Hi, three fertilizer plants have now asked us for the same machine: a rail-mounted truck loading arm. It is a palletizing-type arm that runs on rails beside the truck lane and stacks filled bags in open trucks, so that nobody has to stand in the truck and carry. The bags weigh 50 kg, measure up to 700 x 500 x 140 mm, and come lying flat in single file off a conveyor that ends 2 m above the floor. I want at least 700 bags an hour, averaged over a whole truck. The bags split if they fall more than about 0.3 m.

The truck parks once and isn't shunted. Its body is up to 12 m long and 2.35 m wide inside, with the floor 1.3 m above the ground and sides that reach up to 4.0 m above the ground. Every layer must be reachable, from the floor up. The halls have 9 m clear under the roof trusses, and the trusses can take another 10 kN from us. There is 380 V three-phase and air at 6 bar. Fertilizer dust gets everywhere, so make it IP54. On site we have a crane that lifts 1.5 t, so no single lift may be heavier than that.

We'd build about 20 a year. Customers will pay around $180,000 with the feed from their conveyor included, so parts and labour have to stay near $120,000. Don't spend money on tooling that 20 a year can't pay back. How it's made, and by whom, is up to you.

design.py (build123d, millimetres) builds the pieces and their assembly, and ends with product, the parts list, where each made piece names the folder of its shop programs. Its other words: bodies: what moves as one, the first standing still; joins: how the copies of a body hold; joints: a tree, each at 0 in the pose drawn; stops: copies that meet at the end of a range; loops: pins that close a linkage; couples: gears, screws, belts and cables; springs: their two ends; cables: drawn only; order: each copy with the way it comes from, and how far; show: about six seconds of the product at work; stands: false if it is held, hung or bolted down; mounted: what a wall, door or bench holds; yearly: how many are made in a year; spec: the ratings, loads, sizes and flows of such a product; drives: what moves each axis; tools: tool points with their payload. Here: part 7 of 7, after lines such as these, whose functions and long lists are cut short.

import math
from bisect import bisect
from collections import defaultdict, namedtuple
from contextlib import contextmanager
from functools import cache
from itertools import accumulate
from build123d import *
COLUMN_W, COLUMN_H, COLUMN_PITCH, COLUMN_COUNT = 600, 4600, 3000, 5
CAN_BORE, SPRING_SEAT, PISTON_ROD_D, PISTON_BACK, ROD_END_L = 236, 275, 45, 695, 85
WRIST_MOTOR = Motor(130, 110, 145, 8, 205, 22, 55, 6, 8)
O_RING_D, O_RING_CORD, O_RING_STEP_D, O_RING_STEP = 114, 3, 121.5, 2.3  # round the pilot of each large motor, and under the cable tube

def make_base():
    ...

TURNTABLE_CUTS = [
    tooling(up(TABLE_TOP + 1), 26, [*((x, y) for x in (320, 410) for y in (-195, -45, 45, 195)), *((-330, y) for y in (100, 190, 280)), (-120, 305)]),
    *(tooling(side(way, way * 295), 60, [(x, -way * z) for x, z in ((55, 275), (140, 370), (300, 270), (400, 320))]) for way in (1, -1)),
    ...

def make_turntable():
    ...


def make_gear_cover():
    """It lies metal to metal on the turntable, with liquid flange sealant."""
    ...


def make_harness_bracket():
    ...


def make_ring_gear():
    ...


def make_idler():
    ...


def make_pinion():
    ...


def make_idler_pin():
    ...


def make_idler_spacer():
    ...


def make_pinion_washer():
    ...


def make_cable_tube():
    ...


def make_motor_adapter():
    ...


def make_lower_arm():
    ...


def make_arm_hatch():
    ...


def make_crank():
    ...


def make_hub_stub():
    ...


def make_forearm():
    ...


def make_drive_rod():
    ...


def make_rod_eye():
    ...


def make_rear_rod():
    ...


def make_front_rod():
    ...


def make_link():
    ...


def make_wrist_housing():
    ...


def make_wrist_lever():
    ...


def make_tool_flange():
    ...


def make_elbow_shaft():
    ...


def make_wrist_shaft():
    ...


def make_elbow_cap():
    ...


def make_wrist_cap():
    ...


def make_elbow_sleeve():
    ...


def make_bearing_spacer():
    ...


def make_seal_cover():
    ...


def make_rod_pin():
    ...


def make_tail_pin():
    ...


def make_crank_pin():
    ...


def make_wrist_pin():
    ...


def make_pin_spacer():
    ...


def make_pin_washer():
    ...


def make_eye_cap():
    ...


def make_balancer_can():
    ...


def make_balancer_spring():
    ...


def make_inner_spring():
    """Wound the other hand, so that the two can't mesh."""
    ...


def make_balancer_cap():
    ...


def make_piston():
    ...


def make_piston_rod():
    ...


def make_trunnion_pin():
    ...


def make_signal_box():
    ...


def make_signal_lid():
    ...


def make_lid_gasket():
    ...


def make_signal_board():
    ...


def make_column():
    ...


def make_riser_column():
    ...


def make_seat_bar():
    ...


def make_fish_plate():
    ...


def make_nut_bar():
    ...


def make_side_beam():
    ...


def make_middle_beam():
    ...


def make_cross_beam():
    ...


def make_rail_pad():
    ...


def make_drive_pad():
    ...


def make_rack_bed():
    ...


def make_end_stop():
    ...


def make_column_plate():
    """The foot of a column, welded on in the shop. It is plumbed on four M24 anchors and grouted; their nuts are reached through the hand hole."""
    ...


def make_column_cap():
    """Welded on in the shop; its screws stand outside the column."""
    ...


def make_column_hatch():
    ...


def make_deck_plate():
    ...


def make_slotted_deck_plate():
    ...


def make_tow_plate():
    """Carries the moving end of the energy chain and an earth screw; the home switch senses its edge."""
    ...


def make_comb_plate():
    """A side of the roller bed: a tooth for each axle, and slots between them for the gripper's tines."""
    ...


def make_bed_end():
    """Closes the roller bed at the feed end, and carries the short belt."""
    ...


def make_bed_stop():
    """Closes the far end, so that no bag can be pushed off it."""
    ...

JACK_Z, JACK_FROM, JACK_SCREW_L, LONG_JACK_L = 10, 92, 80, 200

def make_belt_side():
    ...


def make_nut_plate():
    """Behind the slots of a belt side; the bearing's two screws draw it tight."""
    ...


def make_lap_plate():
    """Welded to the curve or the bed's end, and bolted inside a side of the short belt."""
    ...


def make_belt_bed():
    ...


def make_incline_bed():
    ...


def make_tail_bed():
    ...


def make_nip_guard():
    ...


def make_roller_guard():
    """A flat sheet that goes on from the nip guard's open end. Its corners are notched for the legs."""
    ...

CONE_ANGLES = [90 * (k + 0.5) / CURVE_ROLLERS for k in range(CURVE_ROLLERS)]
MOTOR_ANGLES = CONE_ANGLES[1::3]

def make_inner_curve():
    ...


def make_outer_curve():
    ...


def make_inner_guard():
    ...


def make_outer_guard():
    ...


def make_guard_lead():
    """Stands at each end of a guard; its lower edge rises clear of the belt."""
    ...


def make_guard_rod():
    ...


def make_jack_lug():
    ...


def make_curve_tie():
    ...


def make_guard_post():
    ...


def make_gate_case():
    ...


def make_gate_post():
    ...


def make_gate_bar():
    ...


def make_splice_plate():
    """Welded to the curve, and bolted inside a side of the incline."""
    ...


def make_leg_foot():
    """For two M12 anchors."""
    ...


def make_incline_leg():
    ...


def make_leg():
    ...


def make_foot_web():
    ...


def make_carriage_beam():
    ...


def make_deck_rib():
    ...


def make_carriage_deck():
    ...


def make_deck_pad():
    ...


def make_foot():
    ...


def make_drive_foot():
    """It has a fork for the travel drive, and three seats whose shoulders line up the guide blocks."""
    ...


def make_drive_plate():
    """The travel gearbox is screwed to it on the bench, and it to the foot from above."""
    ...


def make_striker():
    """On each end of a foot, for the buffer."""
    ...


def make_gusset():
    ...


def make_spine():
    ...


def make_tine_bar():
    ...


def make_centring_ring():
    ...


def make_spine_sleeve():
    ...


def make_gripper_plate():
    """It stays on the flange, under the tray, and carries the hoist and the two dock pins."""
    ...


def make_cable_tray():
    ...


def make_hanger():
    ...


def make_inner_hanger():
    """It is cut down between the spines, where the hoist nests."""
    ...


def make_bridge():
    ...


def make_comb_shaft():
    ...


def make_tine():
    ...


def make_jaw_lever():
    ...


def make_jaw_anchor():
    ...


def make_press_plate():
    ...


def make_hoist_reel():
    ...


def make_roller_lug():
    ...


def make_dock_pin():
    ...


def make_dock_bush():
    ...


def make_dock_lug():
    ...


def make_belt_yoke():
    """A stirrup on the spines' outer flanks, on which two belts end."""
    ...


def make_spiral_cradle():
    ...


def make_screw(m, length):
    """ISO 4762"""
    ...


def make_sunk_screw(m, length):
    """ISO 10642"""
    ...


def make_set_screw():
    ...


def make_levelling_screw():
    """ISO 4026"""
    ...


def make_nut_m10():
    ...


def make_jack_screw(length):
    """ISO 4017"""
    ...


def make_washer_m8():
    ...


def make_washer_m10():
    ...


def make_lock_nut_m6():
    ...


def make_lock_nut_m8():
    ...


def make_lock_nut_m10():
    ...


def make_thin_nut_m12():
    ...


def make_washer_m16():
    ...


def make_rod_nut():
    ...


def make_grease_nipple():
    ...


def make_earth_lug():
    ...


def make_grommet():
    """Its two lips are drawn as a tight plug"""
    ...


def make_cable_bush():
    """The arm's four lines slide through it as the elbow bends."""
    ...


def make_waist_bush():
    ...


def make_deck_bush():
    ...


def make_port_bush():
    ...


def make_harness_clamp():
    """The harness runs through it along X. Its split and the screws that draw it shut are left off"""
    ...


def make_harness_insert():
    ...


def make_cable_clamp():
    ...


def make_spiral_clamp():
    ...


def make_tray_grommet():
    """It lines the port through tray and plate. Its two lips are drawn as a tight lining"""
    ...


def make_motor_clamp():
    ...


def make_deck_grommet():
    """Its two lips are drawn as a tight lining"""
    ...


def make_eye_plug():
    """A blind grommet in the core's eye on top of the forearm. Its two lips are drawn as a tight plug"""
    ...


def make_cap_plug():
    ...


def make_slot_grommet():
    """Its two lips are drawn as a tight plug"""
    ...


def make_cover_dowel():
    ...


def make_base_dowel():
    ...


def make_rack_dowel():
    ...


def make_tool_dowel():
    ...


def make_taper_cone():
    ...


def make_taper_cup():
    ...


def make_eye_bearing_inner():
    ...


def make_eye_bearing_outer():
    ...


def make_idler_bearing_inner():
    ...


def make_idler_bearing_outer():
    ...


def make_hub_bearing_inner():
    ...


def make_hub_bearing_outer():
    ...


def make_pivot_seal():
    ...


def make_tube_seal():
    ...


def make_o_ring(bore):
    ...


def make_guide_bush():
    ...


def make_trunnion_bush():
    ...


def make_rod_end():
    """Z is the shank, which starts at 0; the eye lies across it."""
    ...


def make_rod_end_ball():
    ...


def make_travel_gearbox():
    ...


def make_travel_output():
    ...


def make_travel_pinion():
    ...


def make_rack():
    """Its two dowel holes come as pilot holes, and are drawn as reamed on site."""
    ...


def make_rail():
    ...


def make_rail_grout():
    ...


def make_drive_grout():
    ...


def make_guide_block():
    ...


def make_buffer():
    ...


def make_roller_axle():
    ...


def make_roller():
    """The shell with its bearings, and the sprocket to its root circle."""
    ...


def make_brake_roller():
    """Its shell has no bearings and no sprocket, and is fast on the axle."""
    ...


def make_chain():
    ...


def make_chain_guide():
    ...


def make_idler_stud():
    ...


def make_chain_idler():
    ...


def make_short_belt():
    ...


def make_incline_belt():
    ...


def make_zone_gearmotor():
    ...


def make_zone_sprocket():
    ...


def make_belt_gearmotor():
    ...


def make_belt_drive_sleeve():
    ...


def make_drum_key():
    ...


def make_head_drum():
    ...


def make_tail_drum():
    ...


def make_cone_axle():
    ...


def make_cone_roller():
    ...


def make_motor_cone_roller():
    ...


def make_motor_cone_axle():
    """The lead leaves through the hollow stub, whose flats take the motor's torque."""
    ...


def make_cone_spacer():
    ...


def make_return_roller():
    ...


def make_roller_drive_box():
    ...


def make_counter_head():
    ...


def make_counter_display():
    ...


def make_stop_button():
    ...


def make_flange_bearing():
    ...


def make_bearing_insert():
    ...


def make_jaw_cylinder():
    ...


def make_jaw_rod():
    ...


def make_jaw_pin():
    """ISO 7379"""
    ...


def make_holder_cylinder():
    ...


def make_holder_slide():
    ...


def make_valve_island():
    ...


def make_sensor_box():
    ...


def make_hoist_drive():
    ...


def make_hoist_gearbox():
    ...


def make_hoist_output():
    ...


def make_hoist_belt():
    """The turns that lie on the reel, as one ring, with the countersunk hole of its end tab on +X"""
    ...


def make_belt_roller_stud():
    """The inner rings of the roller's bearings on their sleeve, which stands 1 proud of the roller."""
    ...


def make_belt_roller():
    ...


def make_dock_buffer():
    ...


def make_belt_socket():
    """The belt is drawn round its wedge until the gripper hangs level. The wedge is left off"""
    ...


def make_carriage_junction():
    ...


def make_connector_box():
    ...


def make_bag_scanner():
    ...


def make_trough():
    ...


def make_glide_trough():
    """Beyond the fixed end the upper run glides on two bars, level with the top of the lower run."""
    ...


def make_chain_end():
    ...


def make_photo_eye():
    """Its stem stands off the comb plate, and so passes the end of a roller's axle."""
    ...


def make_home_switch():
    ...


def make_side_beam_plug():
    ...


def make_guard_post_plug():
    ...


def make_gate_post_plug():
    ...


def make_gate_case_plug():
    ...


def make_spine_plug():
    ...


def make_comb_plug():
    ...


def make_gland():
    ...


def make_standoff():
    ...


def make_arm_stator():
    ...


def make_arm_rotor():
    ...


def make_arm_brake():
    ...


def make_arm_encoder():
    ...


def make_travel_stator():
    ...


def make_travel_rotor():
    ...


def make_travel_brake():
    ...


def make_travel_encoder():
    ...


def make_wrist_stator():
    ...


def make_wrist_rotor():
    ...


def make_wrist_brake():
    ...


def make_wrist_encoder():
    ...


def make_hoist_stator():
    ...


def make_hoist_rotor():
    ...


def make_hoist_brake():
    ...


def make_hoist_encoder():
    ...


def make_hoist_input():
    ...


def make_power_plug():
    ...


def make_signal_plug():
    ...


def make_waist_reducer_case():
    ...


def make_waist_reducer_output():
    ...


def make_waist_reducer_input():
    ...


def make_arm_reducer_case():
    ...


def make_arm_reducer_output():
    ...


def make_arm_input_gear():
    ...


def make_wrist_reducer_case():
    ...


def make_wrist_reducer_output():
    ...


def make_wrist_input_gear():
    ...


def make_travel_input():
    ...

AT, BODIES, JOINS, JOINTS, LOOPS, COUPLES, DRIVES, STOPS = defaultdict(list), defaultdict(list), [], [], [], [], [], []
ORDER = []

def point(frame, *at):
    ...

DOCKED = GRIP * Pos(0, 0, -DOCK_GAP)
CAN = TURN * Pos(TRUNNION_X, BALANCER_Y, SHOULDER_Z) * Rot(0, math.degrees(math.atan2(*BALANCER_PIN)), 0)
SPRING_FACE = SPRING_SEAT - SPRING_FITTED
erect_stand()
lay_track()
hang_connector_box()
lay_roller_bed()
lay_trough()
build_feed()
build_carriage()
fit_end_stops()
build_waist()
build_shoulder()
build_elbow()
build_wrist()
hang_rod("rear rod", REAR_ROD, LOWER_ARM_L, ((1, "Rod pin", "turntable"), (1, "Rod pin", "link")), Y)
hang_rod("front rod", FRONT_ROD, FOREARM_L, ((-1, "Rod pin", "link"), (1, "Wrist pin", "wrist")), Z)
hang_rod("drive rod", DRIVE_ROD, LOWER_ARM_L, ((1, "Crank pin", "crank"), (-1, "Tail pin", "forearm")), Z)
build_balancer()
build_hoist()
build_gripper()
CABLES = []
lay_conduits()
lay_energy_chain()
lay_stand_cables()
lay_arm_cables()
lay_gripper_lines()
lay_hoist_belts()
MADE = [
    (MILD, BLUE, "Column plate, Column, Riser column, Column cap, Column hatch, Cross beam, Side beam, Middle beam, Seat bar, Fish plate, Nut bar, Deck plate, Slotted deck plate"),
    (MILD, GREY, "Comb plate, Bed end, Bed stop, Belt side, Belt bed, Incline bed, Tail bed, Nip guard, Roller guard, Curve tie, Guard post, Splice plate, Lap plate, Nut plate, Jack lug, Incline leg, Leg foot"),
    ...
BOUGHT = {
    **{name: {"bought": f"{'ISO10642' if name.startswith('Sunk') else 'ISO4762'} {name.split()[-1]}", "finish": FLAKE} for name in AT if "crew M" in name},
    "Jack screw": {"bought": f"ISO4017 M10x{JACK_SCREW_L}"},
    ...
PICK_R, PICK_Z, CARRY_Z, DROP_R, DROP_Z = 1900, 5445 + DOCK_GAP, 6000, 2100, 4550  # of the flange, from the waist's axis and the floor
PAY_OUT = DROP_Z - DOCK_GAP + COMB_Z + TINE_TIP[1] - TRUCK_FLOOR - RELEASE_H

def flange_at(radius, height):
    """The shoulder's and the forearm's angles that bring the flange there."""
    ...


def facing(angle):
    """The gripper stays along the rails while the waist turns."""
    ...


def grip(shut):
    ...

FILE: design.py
FEED = {"incline belt head": 900, "short belt head": 900, "zone 1": 300, "zone 2": 300, "zone 3": 300} | {f"cone {CONE_ANGLES.index(angle) + 1}": -900 for angle in MOTOR_ANGLES}
SHOW = [
    {"move": {"travel": -600} | facing(90) | flange_at(PICK_R, CARRY_Z) | grip(False) | FEED, "seconds": 1.5},
    {"move": flange_at(PICK_R, PICK_Z), "seconds": 0.7},
    {"move": grip(True), "seconds": 0.5},
    {"move": flange_at(PICK_R, CARRY_Z), "seconds": 0.7},
    {"move": {"travel": 400} | facing(0) | flange_at(DROP_R, CARRY_Z), "seconds": 1.6},
    {"move": flange_at(DROP_R, DROP_Z) | {"hoist": PAY_OUT}, "seconds": 2.4},
    {"move": grip(False), "seconds": 0.5},
    {"move": flange_at(DROP_R, CARRY_Z) | {"hoist": 0}, "seconds": 2.7},
]

if __name__ == "__main__":
    assembly = Compound(children=[
        *[at * make_column_plate() for at in AT["Column plate"]],  # Column plate
        *[at * make_column() for at in AT["Column"]],  # Column
        *[at * make_riser_column() for at in AT["Riser column"]],  # Riser column
        *[at * make_column_cap() for at in AT["Column cap"]],  # Column cap
        *[at * make_port_bush() for at in AT["Port bush"]],  # Port bush
        *[at * make_column_hatch() for at in AT["Column hatch"]],  # Column hatch
        *[at * make_cross_beam() for at in AT["Cross beam"]],  # Cross beam
        *[at * make_side_beam() for at in AT["Side beam"]],  # Side beam
        *[at * make_middle_beam() for at in AT["Middle beam"]],  # Middle beam
        *[at * make_seat_bar() for at in AT["Seat bar"]],  # Seat bar
        *[at * make_nut_bar() for at in AT["Nut bar"]],  # Nut bar
        *[at * make_fish_plate() for at in AT["Fish plate"]],  # Fish plate
        *[at * make_deck_plate() for at in AT["Deck plate"]],  # Deck plate
        *[at * make_slotted_deck_plate() for at in AT["Slotted deck plate"]],  # Slotted deck plate
        *[at * make_deck_grommet() for at in AT["Deck grommet"]],  # Deck grommet
        *[at * make_rail_pad() for at in AT["Rail pad"]],  # Rail pad
        *[at * make_drive_pad() for at in AT["Drive pad"]],  # Drive pad
        *[at * make_levelling_screw() for at in AT["Levelling screw"]],  # Levelling screw
        *[at * make_rail_grout() for at in AT["Rail grout"]],  # Rail grout
        *[at * make_drive_grout() for at in AT["Drive grout"]],  # Drive grout
        *[at * make_rack_bed() for at in AT["Rack bed"]],  # Rack bed
        *[at * make_bed_end() for at in AT["Bed end"]],  # Bed end
        *[at * make_bed_stop() for at in AT["Bed stop"]],  # Bed stop
        *[at * make_lap_plate() for at in AT["Lap plate"]],  # Lap plate
        *[at * make_rail() for at in AT["Rail"]],  # Rail
        *[at * make_rack_dowel() for at in AT["Rack dowel"]],  # Rack dowel
        *[at * make_rack() for at in AT["Rack"]],  # Rack
        *[at * make_comb_plate() for at in AT["Comb plate"]],  # Comb plate
        *[at * make_zone_gearmotor() for at in AT["Zone gearmotor"]],  # Zone gearmotor
        *[at * make_zone_sprocket() for at in AT["Zone sprocket"]],  # Zone sprocket
        *[at * make_chain_idler() for at in AT["Chain idler"]],  # Chain idler
        *[at * make_idler_stud() for at in AT["Idler stud"]],  # Idler stud
        *[at * make_chain_guide() for at in AT["Chain guide"]],  # Chain guide
        *[at * make_roller() for at in AT["Roller"]],  # Roller
        *[at * make_roller_axle() for at in AT["Roller axle"]],  # Roller axle
        *[at * make_brake_roller() for at in AT["Brake roller"]],  # Brake roller
        *[at * make_slot_grommet() for at in AT["Slot grommet"]],  # Slot grommet
        *[at * make_photo_eye() for at in AT["Photo eye"]],  # Photo eye
        *[at * make_connector_box() for at in AT["Connector box"]],  # Connector box
        *[at * make_home_switch() for at in AT["Home switch"]],  # Home switch
        *[at * make_chain() for at in AT["Chain"]],  # Chain
        *[at * make_washer_m8() for at in AT["Washer M8"]],  # Washer M8
        *[at * make_trough() for at in AT["Trough"]],  # Trough
        *[at * make_glide_trough() for at in AT["Glide trough"]],  # Glide trough
        *[at * make_chain_end() for at in AT["Chain end"]],  # Chain end
        *[at * make_earth_lug() for at in AT["Earth lug"]],  # Earth lug
        *[at * make_belt_side() for at in AT["Belt side"]],  # Belt side
        *[at * make_jack_lug() for at in AT["Jack lug"]],  # Jack lug
        *[at * make_flange_bearing() for at in AT["Flange bearing"]],  # Flange bearing
        *[at * make_bearing_insert() for at in AT["Bearing insert"]],  # Bearing insert
        *[at * make_nut_plate() for at in AT["Nut plate"]],  # Nut plate
        *[at * make_belt_bed() for at in AT["Belt bed"]],  # Belt bed
        *[at * make_head_drum() for at in AT["Head drum"]],  # Head drum
        *[at * make_tail_drum() for at in AT["Tail drum"]],  # Tail drum
        *[at * make_lock_nut_m8() for at in AT["Lock nut M8"]],  # Lock nut M8
        *[at * make_nut_m10() for at in AT["Nut M10"]],  # Nut M10
        *[at * make_jack_screw(JACK_SCREW_L) for at in AT["Jack screw"]],  # Jack screw
        *[at * make_set_screw() for at in AT["Set screw"]],  # Set screw
        *[at * make_drum_key() for at in AT["Drum key"]],  # Drum key
        *[at * make_belt_gearmotor() for at in AT["Belt gearmotor"]],  # Belt gearmotor
        *[at * make_belt_drive_sleeve() for at in AT["Belt drive sleeve"]],  # Belt drive sleeve
        *[at * make_inner_curve() for at in AT["Inner curve"]],  # Inner curve
        *[at * make_outer_curve() for at in AT["Outer curve"]],  # Outer curve
        *[at * make_curve_tie() for at in AT["Curve tie"]],  # Curve tie
        *[at * make_guard_post() for at in AT["Guard post"]],  # Guard post
        *[at * make_gate_post() for at in AT["Gate post"]],  # Gate post
        *[at * make_gate_case() for at in AT["Gate case"]],  # Gate case
        *[at * make_guard_rod() for at in AT["Guard rod"]],  # Guard rod
        *[at * make_inner_guard() for at in AT["Inner guard"]],  # Inner guard
        *[at * make_guard_lead() for at in AT["Guard lead"]],  # Guard lead
        *[at * make_outer_guard() for at in AT["Outer guard"]],  # Outer guard
        *[at * make_gate_bar() for at in AT["Gate bar"]],  # Gate bar
        *[at * make_splice_plate() for at in AT["Splice plate"]],  # Splice plate
        *[at * make_guard_post_plug() for at in AT["Guard post plug"]],  # Guard post plug
        *[at * make_gate_post_plug() for at in AT["Gate post plug"]],  # Gate post plug
        *[at * make_gate_case_plug() for at in AT["Gate case plug"]],  # Gate case plug
        *[at * make_roller_drive_box() for at in AT["Roller drive box"]],  # Roller drive box
        *[at * make_cone_axle() for at in AT["Cone axle"]],  # Cone axle
        *[at * make_cone_roller() for at in AT["Cone roller"]],  # Cone roller
        *[at * make_motor_cone_axle() for at in AT["Motor cone axle"]],  # Motor cone axle
        *[at * make_motor_cone_roller() for at in AT["Motor cone roller"]],  # Motor cone roller
        *[at * make_cone_spacer() for at in AT["Cone spacer"]],  # Cone spacer
        *[at * make_thin_nut_m12() for at in AT["Thin nut M12"]],  # Thin nut M12
        *[at * make_counter_head() for at in AT["Counter head"]],  # Counter head
        *[at * make_counter_display() for at in AT["Counter display"]],  # Counter display
        *[at * make_stop_button() for at in AT["Stop button"]],  # Stop button
        *[at * make_incline_bed() for at in AT["Incline bed"]],  # Incline bed
        *[at * make_tail_bed() for at in AT["Tail bed"]],  # Tail bed
        *[at * make_jack_screw(LONG_JACK_L) for at in AT["Long jack screw"]],  # Long jack screw
        *[at * make_leg_foot() for at in AT["Leg foot"]],  # Leg foot
        *[at * make_incline_leg() for at in AT["Incline leg"]],  # Incline leg
        *[at * make_short_belt() for at in AT["Short belt"]],  # Short belt
        *[at * make_incline_belt() for at in AT["Incline belt"]],  # Incline belt
        *[at * make_return_roller() for at in AT["Return roller"]],  # Return roller
        *[at * make_cone_axle() for at in AT["Return axle"]],  # Return axle
        *[at * make_nip_guard() for at in AT["Nip guard"]],  # Nip guard
        *[at * make_roller_guard() for at in AT["Roller guard"]],  # Roller guard
        *[at * make_side_beam_plug() for at in AT["Side beam plug"]],  # Side beam plug
        *[at * make_travel_stator() for at in AT["Travel stator"]],  # Travel stator
        *[at * make_travel_brake() for at in AT["Travel brake"]],  # Travel brake
        *[at * make_travel_encoder() for at in AT["Travel encoder"]],  # Travel encoder
        *[at * make_travel_rotor() for at in AT["Travel rotor"]],  # Travel rotor
        *[at * make_travel_input() for at in AT["Travel input"]],  # Travel input
        *[at * make_travel_output() for at in AT["Travel output"]],  # Travel output
        *[at * make_travel_gearbox() for at in AT["Travel gearbox"]],  # Travel gearbox
        *[at * make_drive_plate() for at in AT["Drive plate"]],  # Drive plate
        *[at * make_travel_pinion() for at in AT["Travel pinion"]],  # Travel pinion
        *[at * make_pinion_washer() for at in AT["Pinion washer"]],  # Pinion washer
        *[at * make_power_plug() for at in AT["Power plug"]],  # Power plug
        *[at * make_signal_plug() for at in AT["Signal plug"]],  # Signal plug
        *[at * make_carriage_deck() for at in AT["Carriage deck"]],  # Carriage deck
        *[at * make_deck_pad() for at in AT["Deck pad"]],  # Deck pad
        *[at * make_deck_rib() for at in AT["Deck rib"]],  # Deck rib
        *[at * make_carriage_beam() for at in AT["Carriage beam"]],  # Carriage beam
        *[at * make_leg() for at in AT["Leg"]],  # Leg
        *[at * make_foot_web() for at in AT["Foot web"]],  # Foot web
        *[at * make_gusset() for at in AT["Gusset"]],  # Gusset
        *[at * make_foot() for at in AT["Foot"]],  # Foot
        *[at * make_striker() for at in AT["Striker"]],  # Striker
        *[at * make_drive_foot() for at in AT["Drive foot"]],  # Drive foot
        *[at * make_tow_plate() for at in AT["Tow plate"]],  # Tow plate
        *[at * make_guide_block() for at in AT["Guide block"]],  # Guide block
        *[at * make_washer_m10() for at in AT["Washer M10"]],  # Washer M10
        *[at * make_carriage_junction() for at in AT["Carriage junction"]],  # Carriage junction
        *[at * make_deck_bush() for at in AT["Deck bush"]],  # Deck bush
        *[at * make_harness_clamp() for at in AT["Harness clamp"]],  # Harness clamp
        *[at * make_harness_insert() for at in AT["Harness insert"]],  # Harness insert
        *[at * make_bag_scanner() for at in AT["Bag scanner"]],  # Bag scanner
        *[at * make_end_stop() for at in AT["End stop"]],  # End stop
        *[at * make_buffer() for at in AT["Buffer"]],  # Buffer
        *[at * make_base() for at in AT["Base"]],  # Base
        *[at * make_o_ring(O_RING_D) for at in AT["Motor o ring"]],  # Motor o ring
        *[at * make_cable_tube() for at in AT["Cable tube"]],  # Cable tube
        *[at * make_waist_reducer_output() for at in AT["Waist reducer output"]],  # Waist reducer output
        *[at * make_waist_reducer_input() for at in AT["Waist reducer input"]],  # Waist reducer input
        *[at * make_waist_reducer_case() for at in AT["Waist reducer case"]],  # Waist reducer case
        *[at * make_base_dowel() for at in AT["Base dowel"]],  # Base dowel
        *[at * make_ring_gear() for at in AT["Ring gear"]],  # Ring gear
        *[at * make_turntable() for at in AT["Turntable"]],  # Turntable
        *[at * make_idler() for at in AT["Idler"]],  # Idler
        *[at * make_idler_bearing_inner() for at in AT["Idler bearing inner"]],  # Idler bearing inner
        *[at * make_idler_bearing_outer() for at in AT["Idler bearing outer"]],  # Idler bearing outer
        *[at * make_idler_spacer() for at in AT["Idler spacer"]],  # Idler spacer
        *[at * make_idler_pin() for at in AT["Idler pin"]],  # Idler pin
        *[at * make_cover_dowel() for at in AT["Cover dowel"]],  # Cover dowel
        *[at * make_gear_cover() for at in AT["Gear cover"]],  # Gear cover
        *[at * make_grease_nipple() for at in AT["Grease nipple"]],  # Grease nipple
        *[at * make_tube_seal() for at in AT["Tube seal"]],  # Tube seal
        *[at * make_waist_bush() for at in AT["Waist bush"]],  # Waist bush
        *[at * make_harness_bracket() for at in AT["Harness bracket"]],  # Harness bracket
        *[at * make_motor_clamp() for at in AT["Motor clamp"]],  # Motor clamp
        *[at * make_arm_stator() for at in AT["Arm stator"]],  # Arm stator
        *[at * make_arm_brake() for at in AT["Arm brake"]],  # Arm brake
        *[at * make_arm_encoder() for at in AT["Arm encoder"]],  # Arm encoder
        *[at * make_arm_rotor() for at in AT["Arm rotor"]],  # Arm rotor
        *[at * make_pinion() for at in AT["Pinion"]],  # Pinion
        *[at * make_signal_box() for at in AT["Signal box"]],  # Signal box
        *[at * make_gland() for at in AT["Gland"]],  # Gland
        *[at * make_standoff() for at in AT["Standoff"]],  # Standoff
        *[at * make_signal_board() for at in AT["Signal board"]],  # Signal board
        *[at * make_lid_gasket() for at in AT["Lid gasket"]],  # Lid gasket
        *[at * make_signal_lid() for at in AT["Signal lid"]],  # Signal lid
        *[at * make_arm_reducer_output() for at in AT["Arm reducer output"]],  # Arm reducer output
        *[at * make_arm_reducer_case() for at in AT["Arm reducer case"]],  # Arm reducer case
        *[at * make_lower_arm() for at in AT["Lower arm"]],  # Lower arm
        *[at * make_grommet() for at in AT["Grommet"]],  # Grommet
        *[at * make_eye_plug() for at in AT["Eye plug"]],  # Eye plug
        *[at * make_cable_bush() for at in AT["Cable bush"]],  # Cable bush
        *[at * make_arm_hatch() for at in AT["Arm hatch"]],  # Arm hatch
        *[at * make_rod_pin() for at in AT["Rod pin"]],  # Rod pin
        *[at * make_pin_spacer() for at in AT["Pin spacer"]],  # Pin spacer
        *[at * make_rod_end() for at in AT["Rod end"]],  # Rod end
        *[at * make_rod_end_ball() for at in AT["Rod end ball"]],  # Rod end ball
        *[at * make_pin_washer() for at in AT["Pin washer"]],  # Pin washer
        *[at * make_crank() for at in AT["Crank"]],  # Crank
        *[at * make_hub_stub() for at in AT["Hub stub"]],  # Hub stub
        *[at * make_hub_bearing_inner() for at in AT["Hub bearing inner"]],  # Hub bearing inner
        *[at * make_hub_bearing_outer() for at in AT["Hub bearing outer"]],  # Hub bearing outer
        *[at * make_motor_adapter() for at in AT["Motor adapter"]],  # Motor adapter
        *[at * make_arm_input_gear() for at in AT["Arm input gear"]],  # Arm input gear
        *[at * make_forearm() for at in AT["Forearm"]],  # Forearm
        *[at * make_taper_cone() for at in AT["Taper cone"]],  # Taper cone
        *[at * make_taper_cup() for at in AT["Taper cup"]],  # Taper cup
        *[at * make_seal_cover() for at in AT["Seal cover"]],  # Seal cover
        *[at * make_pivot_seal() for at in AT["Pivot seal"]],  # Pivot seal
        *[at * make_bearing_spacer() for at in AT["Bearing spacer"]],  # Bearing spacer
        *[at * make_link() for at in AT["Link"]],  # Link
        *[at * make_elbow_shaft() for at in AT["Elbow shaft"]],  # Elbow shaft
        *[at * make_elbow_sleeve() for at in AT["Elbow sleeve"]],  # Elbow sleeve
        *[at * make_elbow_cap() for at in AT["Elbow cap"]],  # Elbow cap
        *[at * make_wrist_stator() for at in AT["Wrist stator"]],  # Wrist stator
        *[at * make_wrist_brake() for at in AT["Wrist brake"]],  # Wrist brake
        *[at * make_wrist_encoder() for at in AT["Wrist encoder"]],  # Wrist encoder
        *[at * make_wrist_rotor() for at in AT["Wrist rotor"]],  # Wrist rotor
        *[at * make_wrist_input_gear() for at in AT["Wrist input gear"]],  # Wrist input gear
        *[at * make_tool_flange() for at in AT["Tool flange"]],  # Tool flange
        *[at * make_wrist_reducer_output() for at in AT["Wrist reducer output"]],  # Wrist reducer output
        *[at * make_wrist_reducer_case() for at in AT["Wrist reducer case"]],  # Wrist reducer case
        *[at * make_wrist_housing() for at in AT["Wrist housing"]],  # Wrist housing
        *[at * make_o_ring(WRIST_MOTOR.pilot) for at in AT["Wrist o ring"]],  # Wrist o ring
        *[at * make_cable_clamp() for at in AT["Cable clamp"]],  # Cable clamp
        *[at * make_wrist_shaft() for at in AT["Wrist shaft"]],  # Wrist shaft
        *[at * make_wrist_lever() for at in AT["Wrist lever"]],  # Wrist lever
        *[at * make_wrist_cap() for at in AT["Wrist cap"]],  # Wrist cap
        *[at * make_rear_rod() for at in AT["Rear rod"]],  # Rear rod
        *[at * make_rod_eye() for at in AT["Rod eye"]],  # Rod eye
        *[at * make_eye_bearing_inner() for at in AT["Eye bearing inner"]],  # Eye bearing inner
        *[at * make_eye_bearing_outer() for at in AT["Eye bearing outer"]],  # Eye bearing outer
        *[at * make_eye_cap() for at in AT["Eye cap"]],  # Eye cap
        *[at * make_front_rod() for at in AT["Front rod"]],  # Front rod
        *[at * make_wrist_pin() for at in AT["Wrist pin"]],  # Wrist pin
        *[at * make_drive_rod() for at in AT["Drive rod"]],  # Drive rod
        *[at * make_crank_pin() for at in AT["Crank pin"]],  # Crank pin
        *[at * make_tail_pin() for at in AT["Tail pin"]],  # Tail pin
        *[at * make_piston_rod() for at in AT["Piston rod"]],  # Piston rod
        *[at * make_piston() for at in AT["Piston"]],  # Piston
        *[at * make_balancer_can() for at in AT["Balancer can"]],  # Balancer can
        *[at * make_guide_bush() for at in AT["Guide bush"]],  # Guide bush
        *[at * make_trunnion_bush() for at in AT["Trunnion bush"]],  # Trunnion bush
        *[at * make_balancer_spring() for at in AT["Balancer spring"]],  # Balancer spring
        *[at * make_inner_spring() for at in AT["Inner spring"]],  # Inner spring
        *[at * make_rod_nut() for at in AT["Rod nut"]],  # Rod nut
        *[at * make_trunnion_pin() for at in AT["Trunnion pin"]],  # Trunnion pin
        *[at * make_balancer_cap() for at in AT["Balancer cap"]],  # Balancer cap
        *[at * make_cap_plug() for at in AT["Cap plug"]],  # Cap plug
        *[at * make_comb_shaft() for at in AT["Comb shaft"]],  # Comb shaft
        *[at * make_jaw_lever() for at in AT["Jaw lever"]],  # Jaw lever
        *[at * make_tine() for at in AT["Tine"]],  # Tine
        *[at * make_tine_bar() for at in AT["Tine bar"]],  # Tine bar
        *[at * make_comb_plug() for at in AT["Comb plug"]],  # Comb plug
        *[at * make_gripper_plate() for at in AT["Gripper plate"]],  # Gripper plate
        *[at * make_hoist_stator() for at in AT["Hoist stator"]],  # Hoist stator
        *[at * make_hoist_brake() for at in AT["Hoist brake"]],  # Hoist brake
        *[at * make_hoist_encoder() for at in AT["Hoist encoder"]],  # Hoist encoder
        *[at * make_hoist_drive() for at in AT["Hoist drive"]],  # Hoist drive
        *[at * make_hoist_rotor() for at in AT["Hoist rotor"]],  # Hoist rotor
        *[at * make_hoist_input() for at in AT["Hoist input"]],  # Hoist input
        *[at * make_hoist_output() for at in AT["Hoist output"]],  # Hoist output
        *[at * make_hoist_gearbox() for at in AT["Hoist gearbox"]],  # Hoist gearbox
        *[at * make_spiral_clamp() for at in AT["Spiral clamp"]],  # Spiral clamp
        *[at * make_hoist_reel() for at in AT["Hoist reel"]],  # Hoist reel
        *[at * make_hoist_belt() for at in AT["Hoist belt"]],  # Hoist belt
        *[at * make_dock_pin() for at in AT["Dock pin"]],  # Dock pin
        *[at * make_roller_lug() for at in AT["Roller lug"]],  # Roller lug
        *[at * make_dock_buffer() for at in AT["Dock buffer"]],  # Dock buffer
        *[at * make_belt_roller_stud() for at in AT["Belt roller stud"]],  # Belt roller stud
        *[at * make_belt_roller() for at in AT["Belt roller"]],  # Belt roller
        *[at * make_tray_grommet() for at in AT["Tray grommet"]],  # Tray grommet
        *[at * make_spiral_cradle() for at in AT["Spiral cradle"]],  # Spiral cradle
        *[at * make_inner_hanger() for at in AT["Inner hanger"]],  # Inner hanger
        *[at * make_belt_yoke() for at in AT["Belt yoke"]],  # Belt yoke
        *[at * make_dock_lug() for at in AT["Dock lug"]],  # Dock lug
        *[at * make_dock_bush() for at in AT["Dock bush"]],  # Dock bush
        *[at * make_belt_socket() for at in AT["Belt socket"]],  # Belt socket
        *[at * make_lock_nut_m6() for at in AT["Lock nut M6"]],  # Lock nut M6
        *[at * make_centring_ring() for at in AT["Centring ring"]],  # Centring ring
        *[at * make_spine() for at in AT["Spine"]],  # Spine
        *[at * make_hanger() for at in AT["Hanger"]],  # Hanger
        *[at * make_jaw_anchor() for at in AT["Jaw anchor"]],  # Jaw anchor
        *[at * make_spine_sleeve() for at in AT["Spine sleeve"]],  # Spine sleeve
        *[at * make_spine_plug() for at in AT["Spine plug"]],  # Spine plug
        *[at * make_tool_dowel() for at in AT["Tool dowel"]],  # Tool dowel
        *[at * make_cable_tray() for at in AT["Cable tray"]],  # Cable tray
        *[at * make_bridge() for at in AT["Bridge"]],  # Bridge
        *[at * make_valve_island() for at in AT["Valve island"]],  # Valve island
        *[at * make_holder_cylinder() for at in AT["Holder cylinder"]],  # Holder cylinder
        *[at * make_holder_slide() for at in AT["Holder slide"]],  # Holder slide
        *[at * make_press_plate() for at in AT["Press plate"]],  # Press plate
        *[at * make_sensor_box() for at in AT["Sensor box"]],  # Sensor box
        *[at * make_lock_nut_m10() for at in AT["Lock nut M10"]],  # Lock nut M10
        *[at * make_washer_m16() for at in AT["Washer M16"]],  # Washer M16
        *[at * make_jaw_cylinder() for at in AT["Jaw cylinder"]],  # Jaw cylinder

        *[at * make_jaw_rod() for at in AT["Jaw rod"]],  # Jaw rod
        *[at * make_jaw_pin() for at in AT["Jaw pin"]],  # Jaw pin
        *[at * make_screw(3, 6) for at in AT["Screw M3x6"]],  # Screw M3x6
        *[at * make_screw(4, 10) for at in AT["Screw M4x10"]],  # Screw M4x10
        *[at * make_screw(5, 10) for at in AT["Screw M5x10"]],  # Screw M5x10
        *[at * make_screw(6, 10) for at in AT["Screw M6x10"]],  # Screw M6x10
        *[at * make_screw(6, 12) for at in AT["Screw M6x12"]],  # Screw M6x12
        *[at * make_screw(6, 16) for at in AT["Screw M6x16"]],  # Screw M6x16
        *[at * make_screw(6, 20) for at in AT["Screw M6x20"]],  # Screw M6x20
        *[at * make_screw(6, 25) for at in AT["Screw M6x25"]],  # Screw M6x25
        *[at * make_screw(6, 30) for at in AT["Screw M6x30"]],  # Screw M6x30
        *[at * make_screw(6, 50) for at in AT["Screw M6x50"]],  # Screw M6x50
        *[at * make_screw(6, 70) for at in AT["Screw M6x70"]],  # Screw M6x70
        *[at * make_screw(8, 12) for at in AT["Screw M8x12"]],  # Screw M8x12
        *[at * make_screw(8, 16) for at in AT["Screw M8x16"]],  # Screw M8x16
        *[at * make_screw(8, 20) for at in AT["Screw M8x20"]],  # Screw M8x20
        *[at * make_screw(8, 25) for at in AT["Screw M8x25"]],  # Screw M8x25
        *[at * make_screw(8, 30) for at in AT["Screw M8x30"]],  # Screw M8x30
        *[at * make_screw(8, 35) for at in AT["Screw M8x35"]],  # Screw M8x35
        *[at * make_screw(8, 40) for at in AT["Screw M8x40"]],  # Screw M8x40
        *[at * make_screw(8, 45) for at in AT["Screw M8x45"]],  # Screw M8x45
        *[at * make_screw(8, 50) for at in AT["Screw M8x50"]],  # Screw M8x50
        *[at * make_screw(8, 80) for at in AT["Screw M8x80"]],  # Screw M8x80
        *[at * make_screw(8, 120) for at in AT["Screw M8x120"]],  # Screw M8x120
        *[at * make_screw(10, 20) for at in AT["Screw M10x20"]],  # Screw M10x20
        *[at * make_screw(10, 25) for at in AT["Screw M10x25"]],  # Screw M10x25
        *[at * make_screw(10, 30) for at in AT["Screw M10x30"]],  # Screw M10x30
        *[at * make_screw(10, 55) for at in AT["Screw M10x55"]],  # Screw M10x55
        *[at * make_screw(10, 80) for at in AT["Screw M10x80"]],  # Screw M10x80
        *[at * make_screw(12, 16) for at in AT["Screw M12x16"]],  # Screw M12x16
        *[at * make_screw(12, 35) for at in AT["Screw M12x35"]],  # Screw M12x35
        *[at * make_screw(12, 45) for at in AT["Screw M12x45"]],  # Screw M12x45
        *[at * make_screw(12, 50) for at in AT["Screw M12x50"]],  # Screw M12x50
        *[at * make_screw(12, 55) for at in AT["Screw M12x55"]],  # Screw M12x55
        *[at * make_screw(12, 60) for at in AT["Screw M12x60"]],  # Screw M12x60
        *[at * make_screw(12, 130) for at in AT["Screw M12x130"]],  # Screw M12x130
        *[at * make_screw(12, 160) for at in AT["Screw M12x160"]],  # Screw M12x160
        *[at * make_screw(14, 40) for at in AT["Screw M14x40"]],  # Screw M14x40
        *[at * make_screw(16, 40) for at in AT["Screw M16x40"]],  # Screw M16x40
        *[at * make_screw(16, 45) for at in AT["Screw M16x45"]],  # Screw M16x45
        *[at * make_screw(16, 120) for at in AT["Screw M16x120"]],  # Screw M16x120
        *[at * make_screw(16, 130) for at in AT["Screw M16x130"]],  # Screw M16x130
        *[at * make_screw(20, 50) for at in AT["Screw M20x50"]],  # Screw M20x50
        *[at * make_screw(20, 60) for at in AT["Screw M20x60"]],  # Screw M20x60
        *[at * make_sunk_screw(4, 10) for at in AT["Sunk screw M4x10"]],  # Sunk screw M4x10
        *[at * make_sunk_screw(5, 12) for at in AT["Sunk screw M5x12"]],  # Sunk screw M5x12
        *[at * make_sunk_screw(6, 12) for at in AT["Sunk screw M6x12"]],  # Sunk screw M6x12
        *[at * make_sunk_screw(6, 20) for at in AT["Sunk screw M6x20"]],  # Sunk screw M6x20
        *[at * make_sunk_screw(10, 25) for at in AT["Sunk screw M10x25"]],  # Sunk screw M10x25
        *[at * make_sunk_screw(10, 30) for at in AT["Sunk screw M10x30"]],  # Sunk screw M10x30
        *[at * make_sunk_screw(12, 30) for at in AT["Sunk screw M12x30"]],  # Sunk screw M12x30
    ])

product = {
    "name": "Rail-mounted truck loading arm",
    "yearly": 20,
    "pieces": {name: {"folder": name.lower().replace(" ", "_"), "material": material, "finish": finish} for material, finish, names in MADE for name in names.split(", ")} | BOUGHT,
    "bodies": dict(BODIES),
    "joins": JOINS,
    "joints": JOINTS,
    "stops": STOPS,
    "loops": LOOPS,
    "couples": COUPLES,
    "drives": DRIVES,
    "tools": [{"on": "Spine-1", "at": point(DOCKED, 0, 0, -400), "payload_kg": 125}],  # 250 kg at the flange, less the hoist and the gripper; two bags weigh 100
    "springs": [{"copy": copy, "from": ["balancer", point(CAN, 0, 0, SPRING_SEAT)], "to": ["piston", point(CAN, 0, 0, SPRING_FACE)]} for copy in ("Balancer spring-1", "Inner spring-1")],
    # Supplies, all from the cabinet, which stands apart; its cables rise in the middle column, and end at the connector box under the deck:
    #   380 V three-phase behind a 63 A breaker and a type B RCD: five servo drives on one 540 V link, with a branch fused at 16 A for the hoist; and, behind two safety contactors in series,
    #   six conveyor inverters with a breaker each, and the motor rollers' supply with its own 6 A breaker
    #   24 V, 20 A, each branch fused: brakes 6 A, valves, sensors and signal board 2 A, the hoist's drive and brake 2 A
    #   24 V, 25 A, made in the drive box under the curve from 380 V, 1.2 A: the motor rollers alone; it is dead while the safety contactors are open
    #   5 V, 1 A, made on the signal board behind its fuse: four encoders of 0.15 A; the board's 3.6 V cell keeps their turn counts, and they watch its voltage
    #   air, 6 bar: hose in the energy chain, junction box, 10 mm hose through the arm, spiral hose under the hoist, valve island, 6 mm tubes to the cylinders
    #   earth: 16 mm2 leads to a screw each on the stand, the carriage and the turntable, and a core in each motor's cable
    # Loads (rated and peak current), with their driver or input, and the cable that reaches them:
    #   waist, shoulder, forearm motors (21 A, 52 A): 60 A servo drives; energy chain, junction box, 15 mm cables of 4 x 4 mm2 up the waist
    #   travel motor (7 A, 21 A): 25 A servo drive; energy chain, junction box, 12 mm cable of 4 x 1.5 mm2
    #   flange motor (5 A, 15 A): 20 A servo drive; energy chain, junction box, 11 mm cable of 4 x 1.5 mm2 through the arm
    #   five brakes (1.2 A each) and thermistors: each drive's brake output and sensor input; two pairs in the motor's cable
    #   the arm's four encoders: their drives, through the signal board; 8 mm cables to its box, 10 mm cable down the waist
    #   travel encoder: its drive; 8 mm cable to the junction box
    #   four roller-bed gearmotors (1.5 A), two belt gearmotors (3.5 A) and their brakes and thermal protectors: inverters; 10 mm cables from the connector box
    #   five motor rollers (2.1 A, 4.2 A): fused drivers in the drive box, started by the PLC; 10 mm cable to the box, a 5 mm lead of 0.75 mm2 into each stub
    #   hoist motor (5 A, 15 A from the link), with its brake, thermistor and encoder: its built-in drive, which stops it when the belts go slack; an 11 mm hybrid cable
    #   (link and earth 3 x 1.5 mm2, 24 V, both torque-off channels, bus) by energy chain and junction box, up the waist and through the arm. Lowering feeds the link and its braking resistor
    #   six valves and the pressure switch: PLC, on that bus with 24 V; 8 mm spiral lead from the hoist's drive to the valve island
    #   twelve reed switches: sensor box, on the same bus; 4 mm leads, 6 mm cable from the valve island
    #   bag counter on the curve's gate: a PLC input; 6 mm cable to its display, 5 mm lead to its head
    #   the roller bed's two photo-eyes and the home switch: PLC inputs; 5 mm cables from the connector box
    #   wind gauge, on its mast beside the truck lane: a PLC input; its own cable to the cabinet. Above 2 m/s the gripper stays docked
    #   scanner that finds each bag as it passes under the carriage: the controller; 6 mm cable to the junction box
    #   stop buttons and gate switches, on the cabinet, the fence and the incline's tail (6 mm cable): two channels to the safety controller, which cuts the drives' torque,
    #   opens the safety contactors of inverters and motor rollers, and drops the brakes; bistable valves and the check valve keep the combs shut. No fans: the motors cool by their cases.
    "cables": CABLES,
    "order": ORDER,
    "show": SHOW,
    "stands": False,
    "mounted": [f"Column plate-{k + 1}" for k in range(COLUMN_COUNT)] + ["Leg foot-1", "Leg foot-2"],  # on the floor; the curve also hangs from the roof by its posts
    "spec": {"grams": 12700000, "volts": 380, "ip": 54},
}
